**Build-it-yourself humanoid robot on wheels**

**Who and why**
- For children from about nine who like to build things, then play with the result.
- A phone app does the seeing and recognising. The robot obeys it over Bluetooth.
- We are a science-kit maker. Parts that suit our own lines and toolroom are welcome; a ready-made drive is fine where it is cheaper.

**What it must do**
- Drive, steer and turn on the spot.
- Box: raise a guard, punch ahead and aim to either side, on command.
- Go together at home with hand tools. No soldering, glue or heat is left to the child.
- Survive curious hands that turn a wheel or push an arm.

**Targets**
- 40,000 a year.
- With the arms hanging, at most 300 mm high, 200 mm from toe to heel and 250 mm wide.
- At most 800 g with cells.
- 6 V from AA cells (IEC LR6, up to 14.5 mm across and 50.5 mm long).
- At least 0.25 m/s on a level floor with fresh cells.
- Drives on to and off a play mat 3 mm thick.
- Carries 15 g in each hand at arm's length.
- Arms rise from hanging to level within 0.6 s, and go on to at least 100 degrees.
- Stands on a 10 degree tilt without falling over, in any arm position.

**Safety and surroundings**
- Indoor use, dry floors.
- EN 71-1 and EN 62115. Cells are reached only with a tool, and opening must leave no small part loose.
- Reversed cells, a shorted lead or a blocked drive must not make anything hot.

**Cost**
- A mid-priced toy. Cost counts in every piece, but it must not feel flimsy.

**Shop and suppliers**
- We have plastics processing, printing, card converting, a toolroom and packing lines. Outside firms supply metalwork, machining, rubber, textiles, wire goods, electronics and standard hardware.

# The design

**Standing up without balancing**

I start with the legs, because they decide how many drives I pay for. Walking is out. With leg centres 105 mm apart, standing on one foot puts 7.85 N x 0.0525 m = 0.41 N m on a hip at the 800 g limit, and a cheap micro servo stalls at 0.17 N m. Balancing on two wheels needs a tilt sensor and constant power, and the robot falls when the cells run down. Four rubber tyres would scrub in every turn.

So the legs are rigid. Each has one driven 65 mm wheel, with a 24 mm roller in the heel, 69 mm behind the axle. The rollers are hard acetal, so they slide sideways in a turn. The wheel track is 173 mm, and the robot steers by the difference in wheel speed.

A second roller, under each toe, only catches a forward tip. It runs 3.5 mm above the floor, so only half a millimetre above the mat. Coming off a 3 mm mat, the heel is still 3 mm up and the toe, 58 mm ahead of the axle, drops 3 x 58 / 69 = 2.5 mm. That leaves a millimetre. A toe roller on the floor would lift the tyres off at the edge.

**A wheel drive that a hand can turn**

Rolling resistance at a tenth of the weight is 0.78 N, or 0.013 N m per wheel. Climbing the mat edge is harder. With all the weight on the tyres the lever is 13.6 mm, so 7.85 N x 0.0136 m / 2 = 0.053 N m each.

A size 130 motor gives 5000 rpm free and 4.5 mN m at stall. Through 52:1 at an estimated 47 % that is 96 rpm and 0.11 N m. Free speed is 0.33 m/s, and about 0.29 m/s against the rolling load.

Laid across the leg for plain spur gears, the motor would be 36.5 mm long with its shaft, and the shin is about 30 mm wide inside. So it stands upright and drives a worm: 2 to 24 teeth, then 12 to 24 and 12 to 26, all module 0.6. A single-start worm would have a lead angle near 6 degrees and probably lock, and a child turning the wheel would strip teeth. Two starts give 12.5 degrees, which greased plastic lets run backwards. The materials alternate, PA6 worm, acetal, PA6, acetal, so no gear runs on its own kind.

The acetal axle turns in moulded bores. Half the weight, 12.4 mm outside the bearing, gives 49 N mm, under 4 MPa in the 6 mm cross of 2 mm ribs just behind it. The stall torque twists the same cross at about 8 MPa.

**Arms**

The first shoulder axis is upright and the second level. The upright one then never carries the arm's weight; a sideways-lifting axis would hold it whenever the arm is spread. The level one does the lifting. An arm of about 54 g, centred some 80 mm out, needs 0.042 N m. A further 15 g in the middle of the glove, 139.5 mm out, needs 0.021 N m. Together that is 0.063 N m, against 0.08 rated and 0.17 at stall for an SG90-size servo. At 300 degrees/s free, and slowed in proportion to that load, a quarter turn takes under 0.5 s.

All four servos sit in the same kind of box, in two hands. Its socket slides over a 20 mm wide, 3 mm thick plate. The torso carries that plate for the lower box, and the lower servo's output horn is that plate for the upper one. A sprung barb latches each.

A driven elbow would load the lift servo with some 0.067 N m, for 9 g more at 46.5 mm, but it adds two servos, two channels and up to 1.2 A. I let the child set the elbow by hand. It must hold about 0.04 N m. A push on the glove that stalls the lift servo puts 0.17 x 93 / 139.5 = 0.11 N m on the elbow, so it should slip below that. An O-ring of 1.8 mm cord, squeezed 16 % between forearm and elbow barrel, should give about 0.075 N m. The screw clamps only a washer on the barrel's boss, so tightening it doesn't change the friction.

**Cells, current and heat**

Four AA cells lie side by side in the torso's back, at 14.7 mm pitch in a bay 59.2 mm high. Each plus end meets a 1.1 mm dome and each minus end a coil spring, which takes up the spread in cell length. The door hooks in by two tabs and closes with one M3 screw into a brass insert. A nylon washer on the screw's waist keeps it in the door.

The rail carries about 1.2 A in use. All drives stalled would ask for four times 0.6 A and twice 0.5 A, 3.5 A with the electronics. A MOSFET blocks reversed cells. A resettable fuse holds 1.6 A and trips at 3.2 A. It is soldered to the bay's plus end contact, because on the board it wouldn't protect the battery lead ahead of it. With everything stalled I expect the cells to sag to about 2.1 A. That puts their own resistance at 6 / 2.1 - 6 / 3.5 = 1.1 ohm, so a shorted lead draws some 5 A and trips the fuse. Tripped, it gets hot itself, so it stands on its leads almost 4 mm clear of the bay's floor, and its heat there is to be tested. The 2.1 A of a stall may not trip it, so shunts report the servo and wheel currents and the firmware must cut off a blocked drive. That is a real dependence on software. So each drive needs a cut-off on the board that works without it, its current and delay found by stall tests. The model that follows has neither these cut-offs nor the shoulder clutches that I ask for below, and both hold up its release.

The board, 58 x 52 mm, stands in the chest ahead of the bay, with keyed plugs. Servo and motor leads are pressed into slots in the front shell's rim, so they stay put while the back goes on, and a cable tie behind each wall takes a pull. The battery lead has a 110 mm loop, so the open back can lie beside the front.

**Seventy-seven mouldings**

At 40,000 robots there are some three million mouldings a year. Printing or machining can't compete, so every plastic piece is injection moulded. Most shells are ABS, 1.5 or 1.6 mm thick and 1.8 mm in the torso, split on a flat seam with 0.7 degrees of draft, so most moulds simply open. In the head and limbs a boss in one half enters a tube in the other by 1.5 mm and takes a 2.6 mm self-tapping screw. Gloves are PP, whose strap ends must flex to snap. Tyres are TPE, stretched 2 % over a beaded rim. Contacts are stamped from steel strip and then nickel-plated, and springs are coiled, plated and baked.

The leg joint needs more than a plug. Half the weight on a tyre, 44 mm outside the torso's face, gives 0.17 N m. A square key carries it into the torso wall, and the lower torso screw clamps the key's eye 17 mm further in, where the force is 10 N.

**Building it**

We deliver the back with its insert, soldered end contacts, fuse and battery lead. Motors come with worm and lead fitted, and contacts with their springs soldered on. The child closes the servo boxes, arms, legs and head, lays board, head and legs in the torso front, plugs in the leads and drives four 18 mm screws from behind. The arms, which until then lie beside the torso on their leads, slide on, the belly hatch clips in and the cells follow. There are 35 screws in four sizes. For repair the lower servo boxes must come off first, since their sockets bridge the torso's seam; then the same four torso screws open it.

**Against the brief**

- Size: met. 256 mm high, about 174 mm long, 224 mm wide with the arms hanging straight.
- Mass: about 650 g by estimate, met; to be weighed.
- 6 V from AA cells: met. The largest take 58.6 of the bay's 59.2 mm and leave the springs 4.6 mm.
- Speed: about 0.29 m/s at a full 6 V. At 1.2 A the cells' 1.1 ohm leaves 4.7 V and 0.22 m/s: missed while the arms work, and not shown without. The gearing must be faster.
- Mat: the drive meets it on paper, 0.053 against 0.11 N m. The toe isn't shown to: tyre squash and tolerances must be summed against its half millimetre, and the roller raised if they fill it. The rollers are unsprung, so uneven floors will show.
- 15 g a hand: met on paper. The lift servo carries it, 0.063 against 0.08 N m, and the elbow's friction should hold it, 0.075 against 0.04 N m, which is to be tested. The glove has no grip, so the kit has a rubber band for each, which straps the load on; the model leaves the bands out.
- Arm speed and range: met on paper, under 0.5 s and 120 degrees.
- 10 degree tilt: met on paper, and the ground for the heel rollers' place. At 59 mm behind the axle the robot would tip backward at 12 degrees with both arms stretched back, and a load takes some of that away: 15 g in each hand, some 120 mm behind the shoulder with the arms 60 degrees back, moves the centre of gravity 30 x 120 / 680 = 5 mm back, or 2 degrees at about 140 mm height. That would leave no margin. At 69 mm the rollers give 10 / 140, or 4 degrees more: an estimated 21 degrees with hanging arms, 16 with both stretched back and 14 with the load in them; to be tested. Forward it tips at an estimated 24 degrees or more without a load. A load held level ahead takes some 3 degrees of that and the toe's 3.5 mm drop at most 4, which still leaves 17.
- Curious hands: the wheels turn the motor on paper, since at a friction of 0.15 the worm locks only below 9 degrees of lead. What a sudden twist puts on the teeth must still be worked out. The arms meet it only in part. The elbow yields to a push that bends it, but a push that straightens the arm against its stop, or a sideways one on a raised arm, reaches the servo gears. Missed there. Each servo horn must become a clutch that slips between 0.08 and 0.17 N m, at the cost of more parts and room, and clicks home at one angle only, since the servo can't sense the slip. A sideways push on a hanging arm turns neither servo but levers on the horn and its screw: to be tested.
- Home assembly: met on paper; to be tested with children.
- Cells by tool only, nothing loose: met by the captive screw. The rest of EN 71-1 and EN 62115, heat included, is to be tested.
- Nothing hot: reversed cells met on paper, even a single one, as ribs keep its flat end some 0.6 mm off the dome; a shorted battery lead cut off on paper, with some 5 A against the fuse's 3.2, but the fuse's own heat is to be tested; a blocked drive missed.
- Driving and boxing on command: the drives and axes are there, but the Bluetooth module isn't drawn yet and the firmware is still to be written; to be tested. A guard needs elbows bent by hand, and a punch swings the whole arm; I have yet to ask you whether that will do.
- 40,000 a year: moulding suits it; the tooling is not costed.
- Cost: not costed. Parts, tools and packing must be priced before release.

Two more points stay open. A hanging glove clears the tyre by only about 2 mm; if the arm's play takes that up, the glove must be shorter. And with the elbow bent, a glove swung inward can meet the thigh, so the firmware must refuse that swing until the arm is raised.

design.py (build123d, millimetres) builds the pieces and their assembly, and ends with product, the parts list, where each made piece names the folder of its shop programs. Its other words: bodies: what moves as one, the first standing still; joins: how the copies of a body hold; joints: a tree, each at 0 in the pose drawn; stops: copies that meet at the end of a range; couples: gears, screws, belts and cables; rolls: how it runs on the floor; cables: drawn only; order: each copy with the way it comes from, and how far; show: about six seconds of the product at work; along: threaded on before the wire is fixed; yearly: how many are made in a year; spec: the ratings, loads, sizes and flows of such a product; drives: what moves each axis; tools: tool points with their payload. Part 1 of 3:

FILE: design.py
"""AIRO, a build-it-yourself robot on two wheels. It looks along +y; its right side is +x."""
from functools import cache
from math import acos, atan2, copysign, cos, degrees, dist, pi, radians, sin, tan

from build123d import *


# ---------------------------------------------------------------- sizes
# Every shell is drawn on its seam (z = 0) and rises along +z, the way that its mould opens.
WALL = 1.6
TORSO_WALL = 1.8
DRAFT, BORE_DRAFT = 0.7, 0.55
PLAY = 0.1
PEG_R = 1.5  # pegs only locate
HOOK_W, HOOK_T, HOOK_DEEP, BARB = 4.5, 1.2, 7, 0.6  # snap hooks
TALL = 45  # ribs and bosses run up into the shell's roof

# Self-tapping screws, 2.6 x 8, and their bosses
SCREW_D, SCREW_L = 2.6, 8
PILOT_R, CLEAR_R, WELL_R = 1.07, 1.45, 2.75
BOSS_R, TUBE_R = 2.6, 4.1
SPIGOT, SEAT = 1.5, 1.6  # the boss enters the tube so far; the floor under the head

POSE = {1: (14, 0, 53), -1: (26, 2, 51)}
SWING_RANGE, LIFT_RANGE, ELBOW_RANGE = (-30, 90), (-60, 120), (0, 90)


def both(*half):
    """An outline that is symmetric about x = 0, from its right half, listed upward."""
    return (*half, *((-x, y, blend) for x, y, blend in half[::-1] if x))


# Torso: x across, y up. A level is (height, blend, corners), a corner (x, y, blend).
TORSO_SEAM = both((0, 103, 14), (30.5, 107, 12), (41.3, 127, 10), (42.4, 172, 20), (40.8, 245, 2), (0, 250, 9))
TORSO_BACK = ((0, 0, TORSO_SEAM),
              (22, 4, both((0, 106.5, 14), (29.5, 110, 12), (40.4, 128, 10), (41.6, 172, 20), (40.1, 236, 2), (0, 242, 9))),
              (29, 2.5, both((0, 111, 14), (27.8, 113.5, 11), (38.8, 130, 10), (40.3, 172, 20), (39.2, 213, 3), (0, 224, 14))),
              (32, 1, both((0, 131, 12), (26, 132, 6), (36.8, 135, 3), (38, 172, 16), (37.6, 203, 2), (0, 217.5, 14))))
TORSO_FRONT = ((0, 0, TORSO_SEAM),
               (20, 6, both((0, 105, 14), (29.8, 109, 12), (40.5, 128, 10), (41.7, 172, 20), (40.1, 238, 2), (0, 242, 9))),
               (31, 5, both((0, 112, 13), (27, 115, 11), (37.5, 131, 10), (39.3, 172, 20), (38, 214, 3), (0, 217, 9))),
               (37.5, 7, both((0, 130, 9), (19, 131, 7), (25, 141, 8), (26.5, 172, 14), (25, 201, 5), (0, 203, 9))),
               (40.5, 6, both((0, 148, 3), (6, 149, 3), (9, 155, 3), (10, 174, 6), (9, 191, 3), (0, 193, 3))))
COLLAR_TOP, COLLAR_R, COLLAR_FALL = 227.5, 92, 14  # the arched rim, and how it falls toward the chest
SHOULDER_X = 35  # beyond this the collar is roofed over
DECK = (207.4, 208.9)  # the floor of the collar
CHIN = both((24, 209.2, 1), (34, 216, 0), (34, 235, 0))
TOP_SCREWS, HIP_CLAMPS = ([(s * x, y) for s in (1, -1)] for x, y in ((34.2, 207), (25.6, 121.3)))  # the lower two also clamp the hip keys
TORSO_JOINT = 11  # the back's upper screw tubes reach so far into the front
TORSO_SCREW_L, TORSO_GRIP = 18, 7  # a torso screw's length, and how much of it cuts a thread
LEAD_NOTCHES = (174, 163)  # heights at which the servo leads go in
MOTOR_NOTCH_X, LEG_NOTCH_Y, LEG_NOTCH_DEEP = 21.5, 63.7, 0.9
SLOT_MOUTH = 0.3  # the lead-in of a slot that pinches wires
BROW = both((0, 169, 14), (25, 179, 9), (31, 198.5, 5), (0, 202, 12))
MASK = both((0, 173, 12), (21.5, 181, 8), (27, 194.5, 4), (0, 197, 12))
MASK_FIELD = ((8, 178.5, 0.5), (19, 182.8, 6), (24, 192.6, 2), (8, 194, 0.5))  # sunk into the mask, on each side of the lens
SHIELD = both((8.5, 133.5, 4), (13.5, 160.5, 4))
BADGE = both((3.2, 138.5, 2.5), (6.2, 146.8, 2))
SIDE_PAD = ((19.5, 135.5, 3), (31, 139, 6), (35, 153, 6), (34.2, 165, 2), (23.5, 162.5, 5), (17.5, 146, 7))
LENS_Y, LENS_R, LENS_TOP = 185.4, 6, 43.5
LENS_FLANGE, LENS_SEAT = 7.2, 40.4
SLOT_Y, SLOT_W, SLOT_H, SLOT_BACK = 154.5, 11, 4.6, 37.2
HATCH_W, HATCH_TOP = 39.2, 129.2
HATCH_HOOK_Y, HATCH_CATCH, HATCH_SEAT, HATCH_TOE = 122, 21, 34.2, 106.1

# Battery bay and door
BACK_FACE = TORSO_BACK[-1][0]
DOOR_W, DOOR_H, DOOR_T, BAY_Y = 63, 64, 1.8, 170
EAR_Y, EAR_R, EAR_T, EAR_WELL = 207.5, 5, 3.8, 2.3
DOOR_SCREW_L, WAIST_D, WAIST_L = 6, 2.3, 2.4  # the captive M3 screw
KEEPER_R, KEEPER_T = 3, 0.6  # the retaining washer that keeps it in the door
INSERT_TOP = BACK_FACE - EAR_T - KEEPER_T
DOOR_TABS = (-16, 16)
INSERT_R, INSERT_L = 2, 4  # M3 heat-set insert
CELL_D, CELL_L, CELL_PITCH = 14.3, 50.3, 14.7  # IEC LR6 (AA)
BAY_W, BAY_H, BAY_FLOOR = 57, 59.2, 15.3
CELL_Z = BAY_FLOOR + CELL_D / 2 + 0.05
CELL_ROWS = [BAY_Y + (1.5 - k) * CELL_PITCH for k in range(4)]
STRIP_T, STRIP_H, STRIP_END, STRIP_BARB = 0.4, 14.4, 0.8, 0.4  # contacts
DOME_D, DOME_H = 2.2, 1.1  # a cell's plus end bears on a dome
COIL_D, COIL_WIRE, COIL_TURNS, COIL_FREE = 5.5, 0.5, 4, 10  # and its minus end on a spring, which carries the whole supply
DOME_DOWN = BAY_FLOOR + STRIP_H + PLAY - CELL_Z
CELL_PLUS = BAY_W / 2 - STRIP_T - DOME_H
COIL_L = BAY_W / 2 - STRIP_T + CELL_PLUS - CELL_L
TAG_W, TAG_L, TAG_HOLE = 2.8, 5, 1.2
FUSE_BODY, FUSE_PITCH, FUSE_LEAD = (9, 12, 3), 5.1, 0.8  # the resettable fuse on the plus end's tag

# Main board and what plugs into it
BOARD_W, BOARD_H, BOARD_T, BOARD_Y, BOARD_FACE = 58, 52, 1.6, 171, 23
BOARD_HOLES = [(x, y) for x in (-24.5, 24.5) for y in (-21.5, 21.5)]
BOARD_HOLE_D, BOARD_CORNER = 2.9, 2
# JST plugs: pitch, end wall beyond the last pin, the header's width and height, and how far the plug stands out of it
PH, VH = (2, 1.95, 4.5, 6, 2), (3.96, 2.92, 9.7, 9.7, 6.8)
VH_ASIDE, VH_HOLES = 0.35, ((0, 0, 1.7), (0, VH[0], 1.7), (-3.4, -1.5, 1.45))  # its pins off the middle; holes from pin 1: x, y, diameter
WIRE_D, BATTERY_WIRE_D, WIRE_GAP, TIE_W = 1.1, 1.3, 0.15, 2.5
GRIP_X, GRIP_END = -20, BAY_FLOOR - WALL - 5  # the slotted rib under the bay that holds the battery lead
SERVO_HEADERS = {(s, upper): (s * 23.5, -1 if upper else 10) for s in (1, -1) for upper in (False, True)}
MOTOR_HEADERS = {s: (s * 14.5, -21) for s in (1, -1)}
BATTERY_HEADER = (-23, -11.7)
SWITCH_BODY, SWITCH_KNOB, SWITCH_TRAVEL, SWITCH_PITCH, SWITCH_HOLE_D = (12.7, 6.7, 6.4), 3, 3, 4.7, 1.6

# Head: x across, y up
HEAD_Y = 7  # its seam lies so far ahead of the torso's
HEAD_SEAM = both((23.5, 209.4, 5), (28, 226, 8), (22, 253, 10), (0, 256.6, 11))
HEAD_BACK = ((0, 0, HEAD_SEAM),
             (9, 3, both((22.5, 209.8, 5), (26.3, 226, 8), (20.8, 251.6, 10), (0, 255, 11))),
             (16.5, 2.5, both((18.5, 211, 4), (20.5, 226, 6), (18, 247.5, 6), (0, 250, 8))),
             (19, 4, both((10, 215, 3), (12, 225, 4), (10, 236, 4), (0, 238, 4))))
HEAD_FRONT = ((0, 0, HEAD_SEAM),
              (12, 4, both((23, 209.7, 5), (26.8, 226, 8), (21.5, 251.8, 10), (0, 255, 11))),
              (21, 1.5, both((20.5, 210.2, 3), (21.3, 226, 7), (20, 244, 7), (0, 245.6, 9))))
HEAD_SCREWS, HEAD_JOINT = ((-13, 243), (13, 243)), 8
TEMPLE_Y = 226
NECK_W, NECK_BACK, NECK_FRONT = 20, 10, 9
VISOR = both((17.4, 213, 2), (17.6, 241.5, 8), (0, 242.5, 8))
VISOR_FLOOR = HEAD_FRONT[-1][0] - 1.4
VISOR_Y, VISOR_HOOKS = 227, 9
EYE_X, EYE_Y = 9.5, 229
NAPE_Y, NAPE_R, NAPE_STEP = 224.5, (14, 7.6), 0.3  # two discs in low relief on the back of the head
NAPE_LOBE, NAPE_STUD = (-11.3, 231.3), (12.6, 228.5)

# Micro servo of the SG90 size and its case: y along the output, 0 at the flange's face; x toward the lead; z toward the socket
SERVO_L, SERVO_T, SERVO_H, SERVO_CAP, SERVO_CAP_R = 22.8, 12.2, 22.7, 4, 5.9
SERVO_MID, SERVO_BASE = -5.5, -28.5
LUG_SPAN, LUG_T, LUG_UP = 32.3, 2.5, 16
SPLINE_R, SPLINE_TEETH, SPLINE_L = 2.4, 20, 3.2  # SG90 output spline
CAP_TOP = SERVO_BASE + SERVO_H + SERVO_CAP
LEAD_Y = SERVO_BASE + 1.5
CASE_WALL, CASE_PLAY = 1.5, 0.15
CASE_HALF = SERVO_L / 2 + CASE_PLAY + CASE_WALL
CASE_ROOF = SERVO_T / 2 + CASE_PLAY + CASE_WALL
CASE_ENDS = (SERVO_BASE - CASE_PLAY - CASE_WALL, SERVO_BASE + SERVO_H + CASE_PLAY + CASE_WALL)
FLANGE_R, FLANGE_T = 12, 2.2
CASE_LUGS = ((-6, -32.3), (4, -32.3))
CATCH_Y, CATCH_W, CATCH_T, CATCH_REACH = -19.7, 8.4, 1, 5
SOCKET_Y, SOCKET_END, SOCKET_FACE, SOCKET_LIP = -13.8, -24.4, 13.3, 1.65
LIP_END = CASE_ENDS[1] - CASE_WALL - 0.3
TONGUE_W, TONGUE_T, TONGUE_DROP, TONGUE_BARB = 8.4, 1.4, 0.3, 0.8
PLATE_W, PLATE_T, PLATE_UP, HORN_R, HORN_SEAT = 20, 3, 2.1, 5, 3.1
SWING_X, FLANGE_Z, FLANGE_GAP = 55.5, 220, 0.3

# Upper arm: x outward from the flange, y up from the lift axis
UPPER_ARM = ((0, 0, ((11.5, -35, 3), (26, -35, 4), (36.3, -23, 4), (37.8, 7, 4), (26, 17.5, 4), (16, 17.5, 2), (15, -12, 4), (11, -22, 4))),
             (12, 2.5, ((12.8, -34.7, 3), (25.7, -34.7, 4), (35.9, -22.8, 4), (37.4, 6.8, 4), (25.6, 16.8, 4), (16.3, 16.8, 2), (15.3, -12.1, 4),
                        (12.4, -22.2, 4))),
             (20.5, 1.8, ((16, -32, 2), (22, -32, 3), (25, -19, 4), (25.5, 4, 3), (23.5, 11, 2), (17, 11, 1.5), (15.9, -12.6, 3), (15.6, -23, 2))))
HUB_R = 13.8
ARM_SCREW, ARM_PEG = (20, -9.3), (22, 10)
ARM_TRIM, ARM_TRIM_SIZE = (37, -7.5), (16, 24)
ARM_TRIM_LEAN = degrees(atan2(1.5, 30))
ELBOW, ELBOW_R, ELBOW_W = (19.5, -46.5), 10.5, 10.5
TANG_W, TANG_T, TANG_HEAD, TANG_TOP = 15, 4.5, (13.6, 17.4), 21
RING_D, RING_CORD, RING_ROOM = 15, 1.8, 3  # the soft O-ring that brakes the elbow
KNUCKLE_WALL = 1.45  # it leaves the ring squeezed by 16 %
STOP_RIB, STOP_H = 2.2, 7
WASHER_R, WASHER_T = 3.5, 0.5  # ISO 7089 M3
PIVOT_END = SPIGOT + SEAT + 0.25  # the washer is clamped to the knuckle's boss here, clear of the eye

# Forearm, hand and glove: x forward, y up from the elbow or the wrist
FOREARM_SEAM = ((-8, -55, 3), (8, -55, 3), (20, -30, 8), (11, -11.5, 3), (-12.5, -11.5, 2), (-19, -30, 8))
FOREARM_BAND = ((-7.7, -54.7, 3), (7.7, -54.7, 3), (19.6, -30, 8), (10.8, -11.8, 3), (-12.3, -11.8, 2), (-18.6, -30, 8))
FOREARM_OUTER = ((0, 0, FOREARM_SEAM), (6.5, 1.5, FOREARM_BAND),
                 (15.5, 1.2, ((-4.5, -43, 3), (4.5, -43, 3), (11, -30, 5), (6.5, -18, 4), (-7, -18, 4), (-10.5, -30, 5))))
FOREARM_INNER = ((0, 0, FOREARM_SEAM), (4.5, 1.5, FOREARM_BAND),
                 (13, 1.5, ((-4.5, -46, 3), (4.5, -46, 3), (11, -32, 5), (6.5, -19, 4), (-7, -19, 4), (-10.5, -32, 5))))
EYE_W = 8.5
FOREARM_SCREWS = ((0, -20), (0, -46))
FOREARM_TRIM = ((0, -31), 90, 21, 14, 3, 5.5)  # centre, angle, length, width, height, half the hooks' span
WRIST, WRIST_R = -67, 7.5
CUFF = 1
STEM_W, STEM_T = 7.5, 4.5
HAND_L = 41
HAND = ((0, 0, both((12.5, -HAND_L, 3), (12.5, -2.2, 4))),
        (7, 3, both((12.2, 1 - HAND_L, 3), (12.2, -3, 4))),
        (13, 4, both((11, -30, 3), (11, -11, 3))))
GLOVE_W, GLOVE_L = 39, 54


def mitten(*levels):
    """Levels of a glove half from (height, blend, the knuckles' end, the cuff's end); its two sides are flat."""
    return tuple((z, blend, both((GLOVE_W / 2 - z / 40, end, 3.5), (GLOVE_W / 2 - z / 40, cuff, 3.5))) for z, blend, end, cuff in levels)


GLOVE_BACK = mitten((0, 0, -GLOVE_L, -0.3), (9, 5, -52.5, -0.5), (17.5, 3, -45, -0.8), (21, 3, -31, -3.5))
GLOVE_PALM = mitten((0, 0, -GLOVE_L, -0.3), (8, 4, -52.5, -0.5), (15, 3, -46.5, -0.8), (18.5, 3, -36, -3.5))
WAIST, WAIST_FLOOR = -22, 15  # the crease between cuff and fingers
STRAP, STRAP_T, STRAP_END = (-22, -11.5), 2, 7.4
STRAP_CATCH = 5.4
GLOVE_PEGS = ((-16, -31), (16, -31), (0, -50.2))

# Leg: x forward, y up, z outward from the seam
LEG_X = 52.5
HIP, HIP_R, HIP_IN = (0, 127.5), 19.3, 9.6
HIP_COLLAR, KEY_BAR = 1.8, 4.2  # the low collar on the hip's inner face, and the key's bar that lies across it
KNEE, KNEE_R, KNEE_W = (50, 101), 12, 15.5
DRUM, DRUM_R, DRUM_W = (-38, 29), 20.5, 19
THIGH = ((0, 0, ((-4, 111, 4), (30, 100, 10), (57, 83, 7), (69, 103, 9), (42, 133, 14), (-2, 146, 8))),
         (6, 1.2, ((-3.7, 111.3, 4), (30.1, 100.3, 10), (56.9, 83.4, 7), (68.6, 103, 9), (41.8, 132.7, 14), (-1.7, 145.6, 8))),
         (9, 1, ((2, 116, 4), (27, 105, 8), (42, 99, 4), (50, 110, 4), (37, 128, 10), (4, 139, 7))))
SHIN = ((0, 0, ((8, 21, 3), (54, 21, 3), (60, 60, 12), (58.5, 92, 3), (30, 95, 6), (12, 56, 10))),
        (7, 1.2, ((8.3, 21.3, 3), (53.7, 21.3, 3), (59.7, 60, 12), (58.2, 91.7, 3), (30.3, 94.7, 6), (12.3, 56, 10))),
        (13, 2, ((10, 21.6, 3), (50.5, 21.6, 3), (55.5, 60, 12), (54, 90.5, 3), (32, 93, 6), (14, 55.5, 10))),
        (16.8, 1.5, ((15, 23, 3), (46, 23, 3), (51, 58, 10), (50, 83, 5), (32, 84, 6), (19, 54, 8))))
FOOT = ((0, 0, ((-36, 9.5, 2), (62, 9.5, 8), (116, 11.5, 1.5), (114, 22, 5), (92, 34.5, 10), (66, 39.5, 6), (-36, 42, 2))),
        (11.5, 1.2, ((-35.7, 9.8, 2), (62, 9.8, 8), (115.4, 11.8, 1.5), (113.3, 21.6, 5), (91.8, 34.1, 10), (66, 39.1, 6), (-35.7, 41.6, 2))),
        (18.2, 1.5, ((-34, 10.2, 2), (62, 10.2, 8), (108, 12.1, 1.5), (106.5, 18, 3), (90, 25.5, 7), (65, 30.5, 6), (-34, 33, 2))),
        (22, 1.2, ((30, 11.5, 1), (52, 11.5, 5), (72, 12.2, 1), (72, 16, 1), (66, 20, 3), (54, 22, 4), (30, 22, 2))))
STRUT_TOP, STRUT_ANGLE, STRUT_R = (-1, 120), 24, 7.3
SPRING_FROM, SPRING_L, SPRING_R, SPRING_RIBS, SPRING_SPIGOT = 40.5, 24, 7, 7, 10
LEG_SCREWS = (KNEE, (29, 115.5), (53.4, 85), (62, 22), (-3, 26))
THIGH_TRIM = ((29, 115.5), -32, 26, 16, 4, 8)
SHIN_TRIM = ((37.5, 64), 72, 37, 21, 4.2, 12.5)
CAP_R, CAP_H = 14.5, 3.5
CAP_FLANGE, CAP_STEM = 16, 5
BAND, BAND_OUT, BAND_IN, BAND_HOOK = (75, 88), 1.6, 0.4, 18.6
KEY_R, KEY_IN, HIP_BOSS_R = 6.5, 4, 13  # the hip's square key
KEY_FROM, KEY_LUG_T, KEY_WEB = 38.6, 4, 1.6  # its lug reaches to the torso's lower screw, which clamps the web in its eye
KEY_JOINT = KEY_LUG_T / 2 + 2 * PLAY
KEY_END = LEG_X - HIP_IN + KEY_IN
HIP_FACE = LEG_X - HIP_IN - 0.2
ROLLER_R, ROLLER_W, STUB_R = 12, 6, 1.5
TOE_CLEAR = 3.5  # the toe's roller runs so far above the floor that the tyres still carry over the edge of a mat
ROLLERS = {"heel": (-43, ROLLER_R), "toe": (84, ROLLER_R + TOE_CLEAR)}
CAP_TURN = degrees(atan2(ROLLERS["heel"][0] - DRUM[0], DRUM[1] - ROLLER_R))  # a notch in each heel cap's flange faces the roller's bearing

# Wheel drive: worm 2 : 24, then 12 : 24 and 12 : 26, in all 52 : 1
AXLE, WHEEL_R, TYRE_T, TYRE = (26, 32.5), 32.5, 2.4, (27, 41)
TYRE_STRETCH, TYRE_BEAD = 0.022, 0.5  # its bore is so much under the rim, whose bead keeps it on
CONE_TOP, JOURNAL_R, BEARING_FROM = 21.6, 4.5, 16.5
MODULE, BIG, SMALL, LAST, BACKLASH = 0.6, 24, 12, 26, 0.12
WORM_R, WORM_L, WORM_STARTS, WORM_EASE = 2.7, 10, 2, 0.13  # each flank is eased, to take the straight teeth of its wheel
MOTOR, MOTOR_R, MOTOR_FLAT, MOTOR_L, SHAFT_R, SHAFT_L = (39.5, 57), 10, 7.5, 25, 1, 9.5  # size 130
MOTOR_TAGS = (2.5, 22)  # off the middle, behind the front face
CAPACITOR_T, CAPACITOR_H, CAPACITOR_LEAD = 2.5, 3.5, 0.5  # the ceramic capacitor across the tags
WORM_GEAR = (MOTOR[0] - WORM_R - MODULE * BIG / 2, 48.7)
FIRST_SPAN, SECOND_SPAN = MODULE * (SMALL + BIG) / 2, MODULE * (SMALL + LAST) / 2
_reach = dist(AXLE, WORM_GEAR)
_toward = atan2(WORM_GEAR[1] - AXLE[1], WORM_GEAR[0] - AXLE[0]) - acos((SECOND_SPAN**2 + _reach**2 - FIRST_SPAN**2) / (2 * SECOND_SPAN * _reach))
MIDDLE_GEAR = (AXLE[0] + SECOND_SPAN * cos(_toward), AXLE[1] + SECOND_SPAN * sin(_toward))
WORM_GEAR_Z, MIDDLE_GEAR_Z, AXLE_GEAR_Z = (1.5, -1.5, -6.9), (-3.6, -6.6, -11.6), (-7.3, -11.3)
PIN_R, PIN_L, PIN_FROM = 1, 20, -15
SQUARE, CROSS, CROSS_T, PRONG_R, PRONG_FROM, PRONG_HOOK = 4, 8, 2, 2.5, 27.5, 34.6
PRONG_TIP, PRONG_TIP_R = PRONG_HOOK + 3, 2.2
SPLIT_FROM, SPLIT_ROOT, SPLIT_TIP = PRONG_FROM + 0.3, 1.6, 2.6  # the split widens, so that the prongs' tips stay apart in the wheel's bore


# ---------------------------------------------------------------- forms that many pieces share
def blended(corners):
    """Three points for each corner (point, blend): where the blend starts, the corner, where it ends."""
    points = []
    for i, (p, blend) in enumerate(corners):
        before, after = corners[i - 1][0] - p, corners[(i + 1) % len(corners)][0] - p
        points += [p + before * min(blend / before.length, 0.48), p, p + after * min(blend / after.length, 0.48)]
    return points


def inside(rings, wall):
    """The corners of a pod's levels, moved in by wall, square to the facets that meet there."""
    count, moved = len(rings[0]), []
    facet = lambda k, i: (rings[k + 1][(i + 1) % count][0] - rings[k][i][0]).cross(rings[k + 1][i][0] - rings[k][(i + 1) % count][0]).normalized()
    for k, ring in enumerate(rings):
        top, row = k == len(rings) - 1, []
        for i, (p, blend) in enumerate(ring):
            normals = [facet(a, b % count) for a in (k - 1, k) if 0 <= a < len(rings) - 1 for b in (i - 1, i)]
            step = Vector(0, 0, wall * top)
            for _ in range(30):
                pull = sum((n * (wall - n.dot(step)) for n in normals), Vector()) / len(normals)
                step += Vector(pull.X, pull.Y, pull.Z * (k > 0 and not top))
            turn = (p - ring[i - 1][0]).get_signed_angle(ring[(i + 1) % count][0] - p, Vector(0, 0, 1))
            row.append((p - step, max(blend - wall * tan(radians(turn / 2)), 0.4)))
        moved.append(row)
    return moved


@cache
def pod(levels, wall=0.0, past=0.0):
    """A crowned body, lofted from the seam through its levels. With wall it is the room inside
    (or, if negative, a skin outside); past runs it on beyond the seam."""
    rings = [[(Vector(x, y, height), blend) for x, y, blend in corners] for height, _, corners in levels]
    rings = [blended(ring) for ring in (inside(rings, wall) if wall else rings)]
    between = lambda a, b, t: [p + (q - p) * t for p, q in zip(a, b)]
    share = lambda a, b, blend: min(blend * len(a) / sum((q - p).length for p, q in zip(a, b)), 0.48)
    middle = sum(rings[-1], Vector()) / len(rings[-1])
    rings.append([(p + middle) / 2 for p in rings[-1]])
    last = first = [p + (q - p) * (-past / (q.Z - p.Z)) for p, q in zip(*rings[:2])]
    bands = []
    for k in range(1, len(levels)):
        blend = max(levels[k][1] - wall / 3, 0.3)
        start, end = (between(rings[k], rings[j], share(rings[k], rings[j], blend)) for j in (k - 1, k + 1))
        bands += [(last, start), (start, rings[k], end)]
        last = end
    spans = [span for i in range(0, len(first), 3) for span in ((i, i + 1, i + 2), (i + 2, (i + 3) % len(first)))]
    faces = [Face.make_bezier_surface([[ring[i] for i in span] for ring in band]) for band in bands for span in spans]
    faces += [Face(Wire([Edge.make_bezier(*(ring[i] for i in span)) for span in spans])) for ring in (first, last)]
    return Solid(Shell(faces))


def outline(corners, z=0.0, inset=0.0):
    """A closed wire through corners (x, y, blend), counter-clockwise, with an arc in each blended corner."""
    points, ends = [Vector(x, y, z) for x, y, _ in corners], []
    for i, p in enumerate(points):
        come, go = p - points[i - 1], points[(i + 1) % len(points)] - p
        blend = min(corners[i][2], 0.49 * come.length, 0.49 * go.length)
        come, go = come.normalized(), go.normalized()
        slant = come.cross(go).Z / (1 + come.dot(go))
        p += Vector(-come.Y - go.Y, come.X + go.X) * (inset / (1 + come.dot(go)))
        blend = blend and max(blend - inset * slant, 0.1)
        ends.append((p - come * blend, come, p + go * blend))
    edges = []
    for (start, way, end), following in zip(ends, ends[1:] + ends[:1]):
        edges += [Edge.make_tangent_arc(start, way, end)] if start != end else []
        edges.append(Edge.make_line(end, following[0]))
    return Wire(edges)


def prism(corners, z0, z1, draft=DRAFT):
    """An outline at z0, drawn to z1. It narrows on the way by the draft angle, or widens if that is negative."""
    if not draft:
        return Solid.extrude(Face(outline(corners, z0)), (0, 0, z1 - z0))
    return Solid.make_loft([outline(corners, z0), outline(corners, z1, abs(z1 - z0) * tan(radians(draft)))], ruled=True)


def block(x0, x1, y0, y1, z0, z1, draft=DRAFT, blend=0):
    (x0, x1), (y0, y1) = sorted((x0, x1)), sorted((y0, y1))
    return prism(((x0, y0, blend), (x1, y0, blend), (x1, y1, blend), (x0, y1, blend)), z0, z1, draft)


def rib(x0, x1, y0, y1, z0=0):
    """A wall that hangs from a shell's roof down to z0."""
    return block(x0, x1, y0, y1, z0, TALL, -DRAFT)


def disc(x, y, *profile):
    """A round body about an upright line, from (radius, z) pairs."""
    points = [(0, profile[0][1])] * bool(profile[0][0]) + list(profile) + [(0, profile[-1][1])] * bool(profile[-1][0])
    return Solid.revolve(Face(Wire.make_polygon([(r, 0, z) for r, z in points])), 360, Axis.Z).moved(Location((x, y, 0), (0, 0, 17)))


def post(x, y, r, z0, z1, draft=0.0):
    return disc(x, y, (r, z0), (r - abs(z1 - z0) * tan(radians(draft)), z1))


def lying(x, y, angle, *profile):
    """The upper half of a round body that lies in the seam and points along angle; profile is (radius, distance from x, y)."""
    points = [(0, profile[0][1])] * bool(profile[0][0]) + list(profile) + [(0, profile[-1][1])] * bool(profile[-1][0])
    return Solid.revolve(Face(Wire.make_polygon([(d, r, 0) for r, d in points])), 180, Axis.X).moved(Location((x, y, 0), (0, 0, angle)))


def ridge(x0, x1, y, r):
    """The upper half of a square bar along x that stands on its corner in the seam."""
    return Solid.extrude(Face(Wire.make_polygon([(x0, y - r - 1, -1), (x0, y + r + 1, -1), (x0, y, r)])), (x1 - x0, 0, 0))


def oval(length, width):
    return tuple((x * length / 2, y * width / 2, length) for x, y in ((-1, -1), (1, -1), (1, 1), (-1, 1)))


def polygon(r, count, turn=0.0, blend=0.0, x=0.0, y=0.0):
    return tuple((x + r * cos(radians(turn + 360 * k / count)), y + r * sin(radians(turn + 360 * k / count)), blend) for k in range(count))


def flipped(corners):
    return tuple((-x, y, blend) for x, y, blend in corners[::-1])


def united(first, *others):
    return first.fuse(*others)


def hollowed(outer, room, fittings):
    """A shell: its outer body less the room inside, where the fittings (ribs, bosses) are left standing. Some reach beyond the seam."""
    beyond = block(-300, 300, -300, 300, -TALL, 0, 0)
    proud = [solid for f in fittings if f.bounding_box().min.Z < -0.01 for solid in (f & beyond).solids()]
    shell = outer.cut(room.cut(*fittings))
    return shell.fuse(*proud) if proud else shell


def roof(body, x, y):
    """How high a body stands over a point."""
    return max(point.Z for point, _ in body.find_intersection_points(Axis((x, y, -1), (0, 0, 1))))


def screw_tube(x, y, joint=SPIGOT):
    return post(x, y, TUBE_R, joint - SPIGOT, TALL, -DRAFT)


def screw_well(x, y, joint=SPIGOT):
    """Through a tube: the recess for the other half's boss, the clearance hole and the well for the head."""
    mouth = WELL_R + (TALL - joint) * tan(radians(DRAFT))
    return disc(x, y, (BOSS_R + 0.4, joint - SPIGOT - 0.1), (BOSS_R + PLAY, joint - SPIGOT + 0.4), (BOSS_R + PLAY, joint), (CLEAR_R, joint),
                (CLEAR_R, joint + SEAT), (WELL_R, joint + SEAT), (mouth, TALL + 2))


def head_well(x, y, joint):
    """Through a tube that has no recess: the clearance hole and the well for the head."""
    return disc(x, y, (CLEAR_R, 0), (CLEAR_R, joint + SEAT), (WELL_R, joint + SEAT), (WELL_R + (TALL - joint) * tan(radians(DRAFT)), TALL + 2))


def screw_boss(x, y, tip=-SPIGOT):
    return post(x, y, BOSS_R, tip, TALL, -DRAFT)


def bore(x, y, r, mouth, floor):
    """A cored hole with a lead-in; it narrows upward."""
    return disc(x, y, (r + 0.4, mouth - 0.1), (r, mouth + 0.4), (r - (floor - mouth) * tan(radians(BORE_DRAFT)), floor))


def pilot(x, y, tip, floor):
    return bore(x, y, PILOT_R, tip, min(floor, tip + 20))


def long_pilot(x, y, tip, grip, floor):
    """For a long screw, which passes free as far as grip."""
    return disc(x, y, (CLEAR_R + 0.1, tip - 0.1), (CLEAR_R, grip - 0.4), (PILOT_R, grip), (PILOT_R - (floor - grip) * tan(radians(BORE_DRAFT)), floor))


def lead_slot(place, wires, d=WIRE_D):
    """A slot along x, as wide as one wire. The wires are pressed in one above the other, and stay there."""
    return [place * block(-4, 4, -d / 2, d / 2, -0.5, SLOT_MOUTH + wires * (d + WIRE_GAP), BORE_DRAFT),
            place * block(-4, 4, -d / 2 - SLOT_MOUTH - 0.1, d / 2 + SLOT_MOUTH + 0.1, -0.1, SLOT_MOUTH + 0.1, 45)]


def in_slot(wires, d=WIRE_D):
    """How deep the middle of a lead lies in its slot."""
    return SLOT_MOUTH + wires * (d + WIRE_GAP) / 2


def peg(x, y, length=3):
    """A pin that stands out of the seam, on a post from the roof."""
    return disc(x, y, (PEG_R - 0.4, -length), (PEG_R, 0.5 - length), (PEG_R, 0), (PEG_R + 0.3, 0), (PEG_R + 0.3 + TALL * tan(radians(DRAFT)), TALL))


def peg_boss(x, y, z0=0):
    return post(x, y, PEG_R + 1.2, z0, TALL, -DRAFT)


def peg_hole(x, y, mouth, floor):
    """A straight seat for a peg; a deep one is cored on with draft."""
    r = PEG_R + PLAY
    coring = [(r, mouth + 3.2), (r - 0.2, mouth + 3.5),
              (r - 0.2 - (floor - mouth) * tan(radians(BORE_DRAFT)), floor)] if floor > mouth + 5 else [(r, floor)]
    return disc(x, y, (PEG_R + 0.4, mouth - 0.1), (r, mouth + 0.4), *coring)


def opposed(shape, place=Location()):
    return [place * Rot(0, 0, turn) * shape for turn in (0, 180)]


def hooks(half, top):
    """Two sprung blades under z = 0, one each way along y, with their barbs outward."""
    catch = -HOOK_DEEP - 2 * PLAY
    section = ((-HOOK_T, top), (0.12 - HOOK_T, catch - 1.7), (0, catch - 1.7), (BARB, catch - 0.5), (BARB, catch), (0, catch), (0, 0),
               (BARB + 0.05, 0), (BARB + 0.1, top))
    blade = Solid.extrude(Face(Wire.make_polygon([(-HOOK_W, half + y, z) for y, z in section])), (2 * HOOK_W, 0, 0))
    return opposed(blade & block(-HOOK_W / 2, HOOK_W / 2, 0, 30, top, catch - 2))


def hook_ribs(place, half):
    """The barbs catch under these; place lies on the shell's face."""
    return opposed(block(-HOOK_W / 2, HOOK_W / 2, half - 0.2, half + 1.3, -HOOK_DEEP, -0.5, -DRAFT), place)


def hook_slots(place, half):
    return opposed(block(-HOOK_W / 2 - 0.3, HOOK_W / 2 + 0.3, half - HOOK_T - BARB - 0.2, half + 0.15, -HOOK_DEEP - 0.1, 0.5), place)


def trim_at(trim, levels):
    """A trim's place on the top of a pod."""
    return Pos(*trim[0], levels[-1][0]) * Rot(0, 0, trim[1] - 90)


def other_hand(shape):
    with BuildPart() as part:
        add(shape.mirror(Plane.YZ), clean=False)
    return part.part


# ---------------------------------------------------------------- torso
def collar(fall):
    """All that lies under the collar's arched rim, which falls away from the seam."""
    arch = Solid.make_cylinder(COLLAR_R, 140, Plane((0, -COLLAR_R, -70))).fuse(block(-99, 99, -170, -COLLAR_R + 50, -70, 70, 0))
    return Pos(0, COLLAR_TOP, 0) * Rot(fall, 0, 0) * arch


def shoulders(fall):
    """The collar's roof on each side of the head."""
    return [block(s * SHOULDER_X, s * 60, 200, 240, 0, TALL, -DRAFT).cut(Pos(0, -TORSO_WALL) * collar(fall)) for s in (1, -1)]


@cache
def torso_body(levels, wall=0.0):
    """Half of the torso with its two hip bosses, or the room in it."""
    end = HIP_FACE - wall
    hips = [lying(0, HIP[1], angle, (HIP_BOSS_R - wall, 31 - wall), (HIP_BOSS_R - wall, end - 0.5), (0, end)) for angle in (0, 180)]
    return united(pod(levels, wall), *hips)


def servo_mounts():
    """Half of the T-shaped plate on each side, which a servo's socket slides down over. The socket's barb catches under its square lower edge."""
    y, face = FLANGE_Z + SOCKET_Y, SWING_X - SOCKET_FACE
    plate, low, high = face + PLATE_UP - FLANGE_GAP, y - PLATE_W / 2, y + PLATE_W / 2
    edge = ((plate, low, 0), (plate + PLATE_T, low, 0), (plate + PLATE_T, high, 0.6), (plate, high, 0.6))
    return [solid for s in (1, -1) for solid in (
        block(s * 40.2, s * (face - PLAY), low, high - 1.5, 0, 11.5),
        block(s * 41, s * (plate + 1), low + 0.4, high - 0.4, 0, HORN_R),
        prism(edge if s > 0 else flipped(edge), 0, PLATE_W / 2))]


def torso_notches(neck):
    """What opens into the seam: hip keys, the hollows of the servo mounts and the neck."""
    y = FLANGE_Z + SOCKET_Y
    keys = [ridge(s * 36, s * 45, HIP[1], KEY_R + PLAY / 2) for s in (1, -1)]
    mounts = [block(s * 41.2, s * 45.4, y - 8, y + 8, -1, HORN_R - WALL) for s in (1, -1)]
    return [*keys, *mounts, block(-NECK_W / 2 - 0.2, NECK_W / 2 + 0.2, DECK[0] - 2, DECK[1] + 2, -1, neck + PLAY)]


def lead_notches():
    """In the front's rim, where they hold the leads while the back goes on."""
    sides = [solid for s in (1, -1) for y in LEAD_NOTCHES for solid in lead_slot(Pos(s * 41.5, y), 3)]
    return sides + [solid for s in (1, -1) for solid in lead_slot(Pos(s * MOTOR_NOTCH_X, 106.5) * Rot(0, 0, 90), 2)]


def door_outline(gap):
    w, low, high, r = DOOR_W / 2 + gap, BAY_Y - DOOR_H / 2 - gap, BAY_Y + DOOR_H / 2 + gap, EAR_R + gap
    return both((w, low, 1), (w, high, 1), (r, high, 2), (r, EAR_Y + r, r))


def bay_block(grow=0.0):
    return block(-BAY_W / 2 - grow, BAY_W / 2 + grow, BAY_Y - BAY_H / 2 - grow, BAY_Y + BAY_H / 2 + grow, BAY_FLOOR - grow, TALL, -DRAFT,
                 blend=0.5 + grow)


def tab_windows():
    low = BAY_Y - DOOR_H / 2 - 0.2
    return [block(x - 4.3, x + 4.3, low - 2.6, low, BACK_FACE - 6, BACK_FACE - DOOR_T + PLAY, 0) for x in DOOR_TABS]


def contact_ribs():
    """T-shaped ribs on the bay's two ends; the contacts slide down behind them, and the domes stand out far enough for a cell's plus end."""
    ribs, top = [], BAY_FLOOR + 9
    for s, rows in ((1, (-2, 0, 2)), (-1, (-2, -1, 1, 2))):
        for k in rows:
            y = BAY_Y + k * CELL_PITCH
            ribs.append(block(s * (BAY_W / 2 - 2.2), s * (BAY_W / 2 - 1), y - 2.4 + (k == -2) * 1.5, y + 2.4 - (k == 2) * 1.5, BAY_FLOOR - 0.5, top))
            ribs.append(block(s * (BAY_W / 2 - 1.6), s * (BAY_W / 2 + 0.6), y - 0.65, y + 0.65, BAY_FLOOR - 0.5, top - 0.5))
    return ribs


def clamp_tube(x, y):
    """A screw tube whose nose presses on the web of a hip key."""
    return disc(x, y, (BOSS_R, KEY_WEB / 2), (BOSS_R, KEY_JOINT), (TUBE_R, KEY_JOINT), (TUBE_R + TALL * tan(radians(DRAFT)), TALL))


def make_torso_back():
    ledge, ear = BACK_FACE - DOOR_T, BACK_FACE - EAR_T
    fittings = [rib(-45, 45, *DECK), *shoulders(1), bay_block(WALL), post(0, EAR_Y, EAR_R + 1.6, ear - WALL, TALL, -DRAFT),
                post(0, EAR_Y, 2 * INSERT_R, INSERT_TOP - INSERT_L - 2.8, TALL, -DRAFT),
                rib(-DOOR_W / 2 - 1.7, DOOR_W / 2 + 1.7, BAY_Y - DOOR_H / 2 - 1.7, BAY_Y + DOOR_H / 2 + 1.7, ledge - WALL),
                rib(GRIP_X - 0.6, GRIP_X + 0.6, BAY_Y - 5, BAY_Y + 5, GRIP_END),
                *(screw_tube(x, y, -TORSO_JOINT) for x, y in TOP_SCREWS), *(clamp_tube(x, y) for x, y in HIP_CLAMPS)]
    with BuildPart() as part:
        add(hollowed(torso_body(TORSO_BACK) & collar(1), torso_body(TORSO_BACK, TORSO_WALL), fittings))
        add(servo_mounts())
        add([*torso_notches(NECK_BACK - HEAD_Y), *(screw_well(x, y, -TORSO_JOINT) for x, y in TOP_SCREWS),
             *(head_well(x, y, KEY_JOINT) for x, y in HIP_CLAMPS), *lead_slot(Pos(GRIP_X, BAY_Y, GRIP_END), 2, BATTERY_WIRE_D)], mode=Mode.SUBTRACT)
        # the bay, the door's recess and the finger hollow round its ear
        add([bay_block(), prism(door_outline(0.2), ledge, BACK_FACE + 1, 0), post(0, EAR_Y, EAR_R - 0.2, ear, BACK_FACE + 1),
             disc(0, EAR_Y, (EAR_R + 1, BACK_FACE - 0.7), (EAR_R + 4.4, BACK_FACE + 0.3))], mode=Mode.SUBTRACT)
        add([*tab_windows(), *(block(x - 4.3, x + 4.3, BAY_Y - DOOR_H / 2 - 0.2, BAY_Y - BAY_H / 2 + 1, ledge - 2, BACK_FACE, 0) for x in DOOR_TABS)],
            mode=Mode.SUBTRACT)
        # the insert's knurl is melted into this hole; it is drawn as it is afterwards
        foot = INSERT_TOP - INSERT_L
        add(disc(0, EAR_Y, (INSERT_R - 0.3, foot - 1.5), (INSERT_R - 0.25, foot), (INSERT_R - 0.02, foot), (INSERT_R - 0.02, INSERT_TOP),
                 (KEEPER_R + PLAY, INSERT_TOP), (KEEPER_R + PLAY, ear + 1)), mode=Mode.SUBTRACT)
        add([*contact_ribs(), *(block(-18, 18, BAY_Y + k * CELL_PITCH - 0.7, BAY_Y + k * CELL_PITCH + 0.7, BAY_FLOOR - 0.5, BAY_FLOOR + 3)
                                for k in (-1, 0, 1))])
        add([block(-BAY_W / 2 - 0.1, -BAY_W / 2 + 1, y - TAG_W / 2 - 0.3, y + TAG_W / 2 + 0.3, BAY_FLOOR - 3, BAY_FLOOR + 0.1, 0)
             for y in CELL_ROWS[::3]], mode=Mode.SUBTRACT)
        # the shallow panel beside the door
        add(block(DOOR_W / 2, 36.4, 143, 197, BACK_FACE - 0.3, BACK_FACE + 1, 0, blend=0.5), mode=Mode.SUBTRACT)
    return part.part


def hatch_block(grow):
    return block(-HATCH_W / 2 - grow, HATCH_W / 2 + grow, 95, HATCH_TOP + grow, -1, TALL, -DRAFT, blend=1.5 + max(grow, 0))


def hatch_side(z):
    """The middle of the gap beside the hatch."""
    return HATCH_W / 2 + (z + 1) * tan(radians(DRAFT))


def hatch_opening():
    """It leaves a ledge for the hatch's upper edge."""
    return hatch_block(0.12).cut(block(-10, 10, HATCH_TOP - 1.6, HATCH_TOP + 3, -2, HATCH_SEAT))


def lens_window():
    return disc(0, LENS_Y, (LENS_FLANGE + 0.4, 35), (LENS_FLANGE + 0.3, LENS_SEAT), (LENS_R + 0.12, LENS_SEAT), (LENS_R + 0.08, LENS_TOP + 0.1))


def make_torso_front():
    skin = lambda height: pod(TORSO_FRONT, -height)
    holes = [(x, BOARD_Y + y) for x, y in BOARD_HOLES]
    with BuildPart() as outer:
        add(torso_body(TORSO_FRONT))
        add([skin(0.9) & prism(BROW, 28, TALL, 6), skin(0.9) & prism(SHIELD, 34, TALL, 10)])
        add(skin(1.7) & prism(MASK, 32, TALL, 8))
        add([prism(field, 36, TALL, -10).cut(skin(1.1)) for field in (MASK_FIELD, flipped(MASK_FIELD))], mode=Mode.SUBTRACT)
        add(disc(0, LENS_Y, (LENS_R + 4, 39.5), (LENS_R + 3.6, LENS_TOP - 1.6), (LENS_R + 1.8, LENS_TOP - 1), (LENS_R + 1.2, LENS_TOP)))
        add([prism(pad, 22, TALL, -1).cut(skin(-0.6)) for pad in (SIDE_PAD, flipped(SIDE_PAD))], mode=Mode.SUBTRACT)
        add([prism(corners, 36, TALL, -10).cut(skin(0.15)) for corners in (BADGE, both((8.6, SLOT_Y - 3.4, 3), (8.6, SLOT_Y + 3.4, 3)))],
            mode=Mode.SUBTRACT)
        add(collar(COLLAR_FALL), mode=Mode.INTERSECT)
    deck = rib(-45, 45, *DECK).cut(*(block(x - copysign(TUBE_R + 0.6, x), 2 * x, y - 6, y + 6, -1, TORSO_JOINT + SPIGOT + 0.3)
                                     for x, y in TOP_SCREWS))
    # each screw's place, the tip of its boss and the seat of its head
    screws = [*((*at, TORSO_JOINT, TORSO_JOINT - SEAT) for at in TOP_SCREWS), *((*at, KEY_WEB / 2, -KEY_JOINT - SEAT) for at in HIP_CLAMPS)]
    fittings = [deck, *shoulders(COLLAR_FALL), rib(-10.5, 10.5, SLOT_Y - 4.5, SLOT_Y + 4.5, SLOT_BACK),
                rib(-10.5, 10.5, HATCH_TOP - 2, HATCH_TOP + 2, HATCH_SEAT - 1.5),
                *(rib(s * HATCH_W / 2, s * (hatch_side(HATCH_CATCH) + 1.3), HATCH_HOOK_Y - 3.5, HATCH_HOOK_Y + 3.5, HATCH_CATCH) for s in (1, -1)),
                *(screw_boss(x, y, tip) for x, y, tip, _ in screws), *(screw_boss(x, y, BOARD_FACE + BOARD_T) for x, y in holes)]
    with BuildPart() as part:
        add(hollowed(outer.part, torso_body(TORSO_FRONT, TORSO_WALL), fittings))
        add(servo_mounts())
        add([*torso_notches(HEAD_Y + NECK_FRONT), *lead_notches(), prism(CHIN, 20, TALL, -DRAFT), hatch_opening()], mode=Mode.SUBTRACT)
        add([*(long_pilot(x, y, tip, seat + TORSO_SCREW_L - TORSO_GRIP, roof(pod(TORSO_FRONT), x, y) - 2.2) for x, y, tip, seat in screws),
             *(pilot(x, y, BOARD_FACE + BOARD_T, roof(pod(TORSO_FRONT), x, y) - 1.6) for x, y in holes)], mode=Mode.SUBTRACT)
        add([lens_window(),
             block(-SLOT_W / 2, SLOT_W / 2, SLOT_Y - SLOT_H / 2, SLOT_Y + SLOT_H / 2, SLOT_BACK - 1, TALL, 0, blend=SLOT_H / 2)], mode=Mode.SUBTRACT)
    return part.part

def make_belly_hatch():
    """It clips on from the front. A fingernail in a notch of its rim pulls the barbs' ramps off their ribs."""
    x, z = hatch_side(HATCH_CATCH) - 0.12, HATCH_CATCH - 0.05
    blades = [rib(s * (x - 1.2), s * (x + 1), HATCH_HOOK_Y - 3, HATCH_HOOK_Y + 3, z - 2.7) for s in (1, -1)]
    pad = rib(-9, 9, HATCH_TOP - 1.4, HATCH_TOP + 1, HATCH_SEAT)
    toe = ((100, 0, 0), (HATCH_TOE, 0, 0), (HATCH_TOE + 0.5, -3, 0), (110, -3, 0), (110, TALL, 0), (100, TALL, 0))
    toes = [(Plane.YZ.location * prism(toe, -9, 9, 0)) & rib(s * 4.3, s * 5.7, 99, 109, -3.5) for s in (1, -1)]  # on the back's floor
    with BuildPart() as part:
        add(hollowed(pod(TORSO_FRONT) & hatch_block(-0.12), pod(TORSO_FRONT, TORSO_WALL, 1), [*blades, pad, *toes]))
        for s in (1, -1):
            barb = ((x - 0.5, z - 2.6), (x + 0.24 + BARB, z - 0.9), (x + 0.24 + BARB, z - 0.5), (x - 0.5, z + 0.6))
            with BuildSketch(Plane.XZ.offset(-HATCH_HOOK_Y)):
                Polygon(*[(s * u, v) for u, v in barb][::s], align=None)
            extrude(amount=2.5, both=True)
        add([block(s * 8, s * 15, 100, 110, -1, 1.2) for s in (1, -1)], mode=Mode.SUBTRACT)
    return part.part


def make_battery_door():
    """z = 0 is the inner face; x and y are the torso's."""
    hexagon_y, low = BAY_Y - 2.5, BAY_Y - DOOR_H / 2
    key = ((-8.2, 17.2, 0.6), (8.2, 17.2, 0.6), (12.6, 25.4, 0.6), (-12.6, 25.4, 0.6))
    with BuildPart() as part:
        add(prism(door_outline(0), 0, DOOR_T, 0))
        add(post(0, EAR_Y, EAR_R - 0.5, DOOR_T - EAR_T, 0.5))
        add(disc(0, EAR_Y, (1.6, -EAR_T), (1.6, DOOR_T - EAR_WELL), (3, DOOR_T - EAR_WELL), (3, DOOR_T + 1)), mode=Mode.SUBTRACT)
        add([block(x - 4, x + 4, low - 2, low + 2.2, 0, -1.5, 0, blend=0.5) for x in DOOR_TABS])
        with Locations((0, hexagon_y)):
            add(prism(polygon(13.2, 6, 0, 0.6), DOOR_T, DOOR_T + 0.7, 55))
            with PolarLocations(0, 6):
                add(prism(key, DOOR_T, DOOR_T + 0.7, 55))
    return part.part


def make_chest_lens():
    """z = 0 is the flange's face behind the chest. Its tube stands on the board, round the lamp."""
    top, foot = LENS_TOP - LENS_SEAT - 0.1, BOARD_FACE + BOARD_T - LENS_SEAT + 3 * PLAY
    with BuildPart() as part:
        with BuildSketch(Plane.XZ):
            with BuildLine():
                Polyline((2, top), (0, top), (0, top - 1.8), (LENS_R - 1.6, top - 1.8), (LENS_R - 1.4, foot), (LENS_R - 0.2, foot), (LENS_R, -1.3),
                         (LENS_FLANGE, -1.3),
                         (LENS_FLANGE, 0), (LENS_R, 0), (LENS_R - 0.05, top - 0.8))
                TangentArc((2, top), (LENS_R - 0.05, top - 0.8), tangent=(1, 0))
            make_face()
        revolve(axis=Axis.Z)
    return part.part


def make_switch_slider():
    """z = 0 is the face that slides behind the chest's slot; the slot leaves 0.5 more than the switch's travel each way."""
    nub, reach = (SLOT_W - SWITCH_TRAVEL) / 2 - 0.5, SLOT_BACK - BOARD_FACE - BOARD_T - SWITCH_BODY[2] - 4 * PLAY
    with BuildPart() as part:
        add(block(-8.5, 8.5, -3.8, 3.8, 0, -1.3, 0, blend=1))
        add(block(-nub, nub, -SLOT_H / 2 + 0.2, SLOT_H / 2 - 0.2, 0, 3.9, blend=2))
        add(block(-2.9, 2.9, -2.9, 2.9, -1, -reach, blend=0.8))
        add(block(-SWITCH_KNOB / 2 - PLAY, SWITCH_KNOB / 2 + PLAY, -SWITCH_KNOB / 2 - PLAY, SWITCH_KNOB / 2 + PLAY, -0.8, -reach - 1, -DRAFT),
            mode=Mode.SUBTRACT)
        add(block(-1.5, 1.5, -0.9, 0.9, -1, 2.4), mode=Mode.SUBTRACT)
    return part.part


def contact_domes(cells):
    return [(k - (cells - 1) / 2) * CELL_PITCH for k in range(cells)]


def contact_half(cells):
    return cells * CELL_PITCH / 2 - STRIP_END


def contact_barb(cells):
    """A saw tooth on each end, as (x, distance from the upper edge). It bites into the rib beside it, and is drawn into it"""
    half = contact_half(cells)
    return (half, STRIP_H - 4.2), (half + STRIP_BARB, STRIP_H - 3.9), (half + STRIP_BARB, STRIP_H - 3.4), (half, STRIP_H - 1.4)


def contact(cells):
    """A plate with a dome for each cell, which takes its plus end or centres its spring. y = 0 is the edge toward the door."""
    with BuildPart() as part:
        with BuildSketch():
            Rectangle(2 * contact_half(cells), STRIP_H, align=(Align.CENTER, Align.MAX))
            for s in (1, -1):
                Polygon(*[(s * x, -down) for x, down in contact_barb(cells)][::-s], align=None)
            if cells == 1:  # the tag that the battery lead or its fuse is soldered to
                with Locations((0, -STRIP_H)):
                    Rectangle(TAG_W, TAG_L, align=(Align.CENTER, Align.MAX))
                with Locations((0, 1.5 - STRIP_H - TAG_L)):
                    Circle(TAG_HOLE / 2, mode=Mode.SUBTRACT)
        extrude(amount=STRIP_T)
        for z, mode in ((STRIP_T, Mode.ADD), (0, Mode.SUBTRACT)):
            with Locations(*((x, -DOME_DOWN, z) for x in contact_domes(cells))):
                Cone(DOME_D / 2 + DOME_H, DOME_D / 2, DOME_H, align=(Align.CENTER, Align.CENTER, Align.MIN), mode=mode)
    return part.part


def make_bridge_contact():
    return contact(2)


def make_end_contact():
    return contact(1)


def make_cell_spring():
    """A coil at its fitted length."""
    with BuildPart() as part:
        with BuildSketch():
            Circle(COIL_D / 2)
            Circle(COIL_D / 2 - COIL_WIRE, mode=Mode.SUBTRACT)
        extrude(amount=COIL_L)
    return part.part


def make_main_board():
    with BuildPart() as part:
        with BuildSketch():
            RectangleRounded(BOARD_W, BOARD_H, BOARD_CORNER)
            with Locations(*BOARD_HOLES):
                Circle(BOARD_HOLE_D / 2, mode=Mode.SUBTRACT)
            with Locations(*((k * SWITCH_PITCH, SLOT_Y - BOARD_Y) for k in (-1, 0, 1))):
                Circle(SWITCH_HOLE_D / 2, mode=Mode.SUBTRACT)
            for x, y, d in VH_HOLES:
                with Locations((BATTERY_HEADER[0] - VH_ASIDE + x, BATTERY_HEADER[1] - VH[0] / 2 + y)):
                    Circle(d / 2, mode=Mode.SUBTRACT)
        extrude(amount=BOARD_T)
    return part.part


# ---------------------------------------------------------------- head
@cache
def head_body(levels, neck, wall=0.0):
    """Half of the head with its neck, or the room in it."""
    return united(pod(levels, wall), block(wall - NECK_W / 2, NECK_W / 2 - wall, DECK[0] - 2 + wall, DECK[1] + 5, 0, neck - wall))


def head_outside(levels, neck):
    temples = [lying(0, TEMPLE_Y, angle, (10.5, 22), (8.6, 28.3), (0, 29.2)) for angle in (0, 180)]
    flange = block(-NECK_W / 2 - 3, NECK_W / 2 + 3, DECK[0] - 2.2, DECK[0] - 0.3, 0, neck - 0.5)  # under the torso's deck
    return united(head_body(levels, neck), *temples, flange)


def make_head_back():
    low, high = (pod(HEAD_BACK, -k * NAPE_STEP) for k in (1, 2))
    with BuildPart() as outer:
        add(head_outside(HEAD_BACK, NECK_BACK))
        # a disc with a lobe; on it a smaller disc with a nib, and a ringed stud
        add(low & united(post(0, NAPE_Y, NAPE_R[0], 15, 25), post(*NAPE_LOBE, 2.6, 14.5, 25.5)).cut(block(-20, 20, 200, 214, 10, 30, 0)))
        add([high & united(post(0, NAPE_Y, NAPE_R[1], 15, 25), post(0, NAPE_Y + NAPE_R[1], 1, 14.5, 25.5)), high & post(*NAPE_STUD, 3.4, 15, 25)])
        add(post(*NAPE_STUD, 2.2, 15, 25).cut(post(*NAPE_STUD, 1, 14, 26), pod(HEAD_BACK, -NAPE_STEP / 2)), mode=Mode.SUBTRACT)
    with BuildPart() as part:
        add(hollowed(outer.part, head_body(HEAD_BACK, NECK_BACK, WALL), [screw_tube(x, y, HEAD_JOINT) for x, y in HEAD_SCREWS]))
        add([screw_well(x, y, HEAD_JOINT) for x, y in HEAD_SCREWS], mode=Mode.SUBTRACT)
    return part.part


def grown(corners, by):
    """A convex outline, moved out from its middle."""
    xs, ys = [c[0] for c in corners], [c[1] for c in corners]
    x0, y0, w, h = (max(xs) + min(xs)) / 2, (max(ys) + min(ys)) / 2, (max(xs) - min(xs)) / 2, (max(ys) - min(ys)) / 2
    return tuple((x0 + (x - x0) * (1 + by / w), y0 + (y - y0) * (1 + by / h), blend) for x, y, blend in corners)


def visor_seat(grow):
    return prism(grown(VISOR, 0.15 + grow), VISOR_FLOOR - grow, TALL, -DRAFT)


def make_head_front():
    floor = Pos(0, VISOR_Y, VISOR_FLOOR)
    fittings = [visor_seat(WALL), *(screw_boss(x, y, -HEAD_JOINT) for x, y in HEAD_SCREWS), *hook_ribs(floor, VISOR_HOOKS)]
    with BuildPart() as part:
        add(hollowed(head_outside(HEAD_FRONT, NECK_FRONT), head_body(HEAD_FRONT, NECK_FRONT, WALL), fittings))
        add(block(-18, 18, 210.8, 212.4, VISOR_FLOOR + 0.4, VISOR_FLOOR + 2.3, 5, blend=0.6))  # the rib across the chin
        add([visor_seat(0), *(pilot(x, y, -HEAD_JOINT, 16) for x, y in HEAD_SCREWS), *hook_slots(floor, VISOR_HOOKS)], mode=Mode.SUBTRACT)
    return part.part


def make_visor():
    eye = ((-4.5, -2.6, 3), (4.3, -4, 3), (4.8, 4, 3), (-4.5, 2, 2))
    with BuildPart() as part:
        add(pod(((0, 0, VISOR), (1.3, 0.4, grown(VISOR, -0.1)), (2.2, 1, grown(VISOR, -3)))))
        for s, corners in ((1, eye), (-1, flipped(eye))):
            with Locations((s * EYE_X, EYE_Y)):
                add(prism(corners, 1.5, 3, -20), mode=Mode.SUBTRACT)
                add(disc(0, 0, (2.5, 1.4), (1.9, 2), (0, 2.2)))
        with Locations((0, VISOR_Y)):
            add(hooks(VISOR_HOOKS, 0.5))
    return part.part


# ---------------------------------------------------------------- servo boxes
def case_body(wall=0.0):
    """Half of the box with the neck round the servo's gear cap, or the room in it."""
    box = block(SERVO_MID - CASE_HALF + wall, SERVO_MID + CASE_HALF - wall, CASE_ENDS[0] + wall, CASE_ENDS[1] - wall, 0, CASE_ROOF - wall,
                blend=0.8 * (not wall))
    neck = block(-10.6 + wall, SERVO_MID + CASE_HALF - wall - 0.05, CASE_ENDS[1] - 3, -0.2 - wall, 0, CASE_ROOF - wall - 0.05)
    return united(box, neck)


def case_notches():
    """What opens into the seam: the horn's bore, the slots for the servo's lugs and the lead's window."""
    y = SERVO_BASE + LUG_UP
    return [lying(0, -3, 90, (HORN_R + 0.2, 0), (HORN_R + 0.2, 4)),
            block(SERVO_MID - 17, SERVO_MID + 17, y - 0.2, y + LUG_T + 0.2, -1, SERVO_T / 2 + PLAY),
            block(4, 9, LEAD_Y - 1.5, LEAD_Y + 1.5, -1, 3.5)]
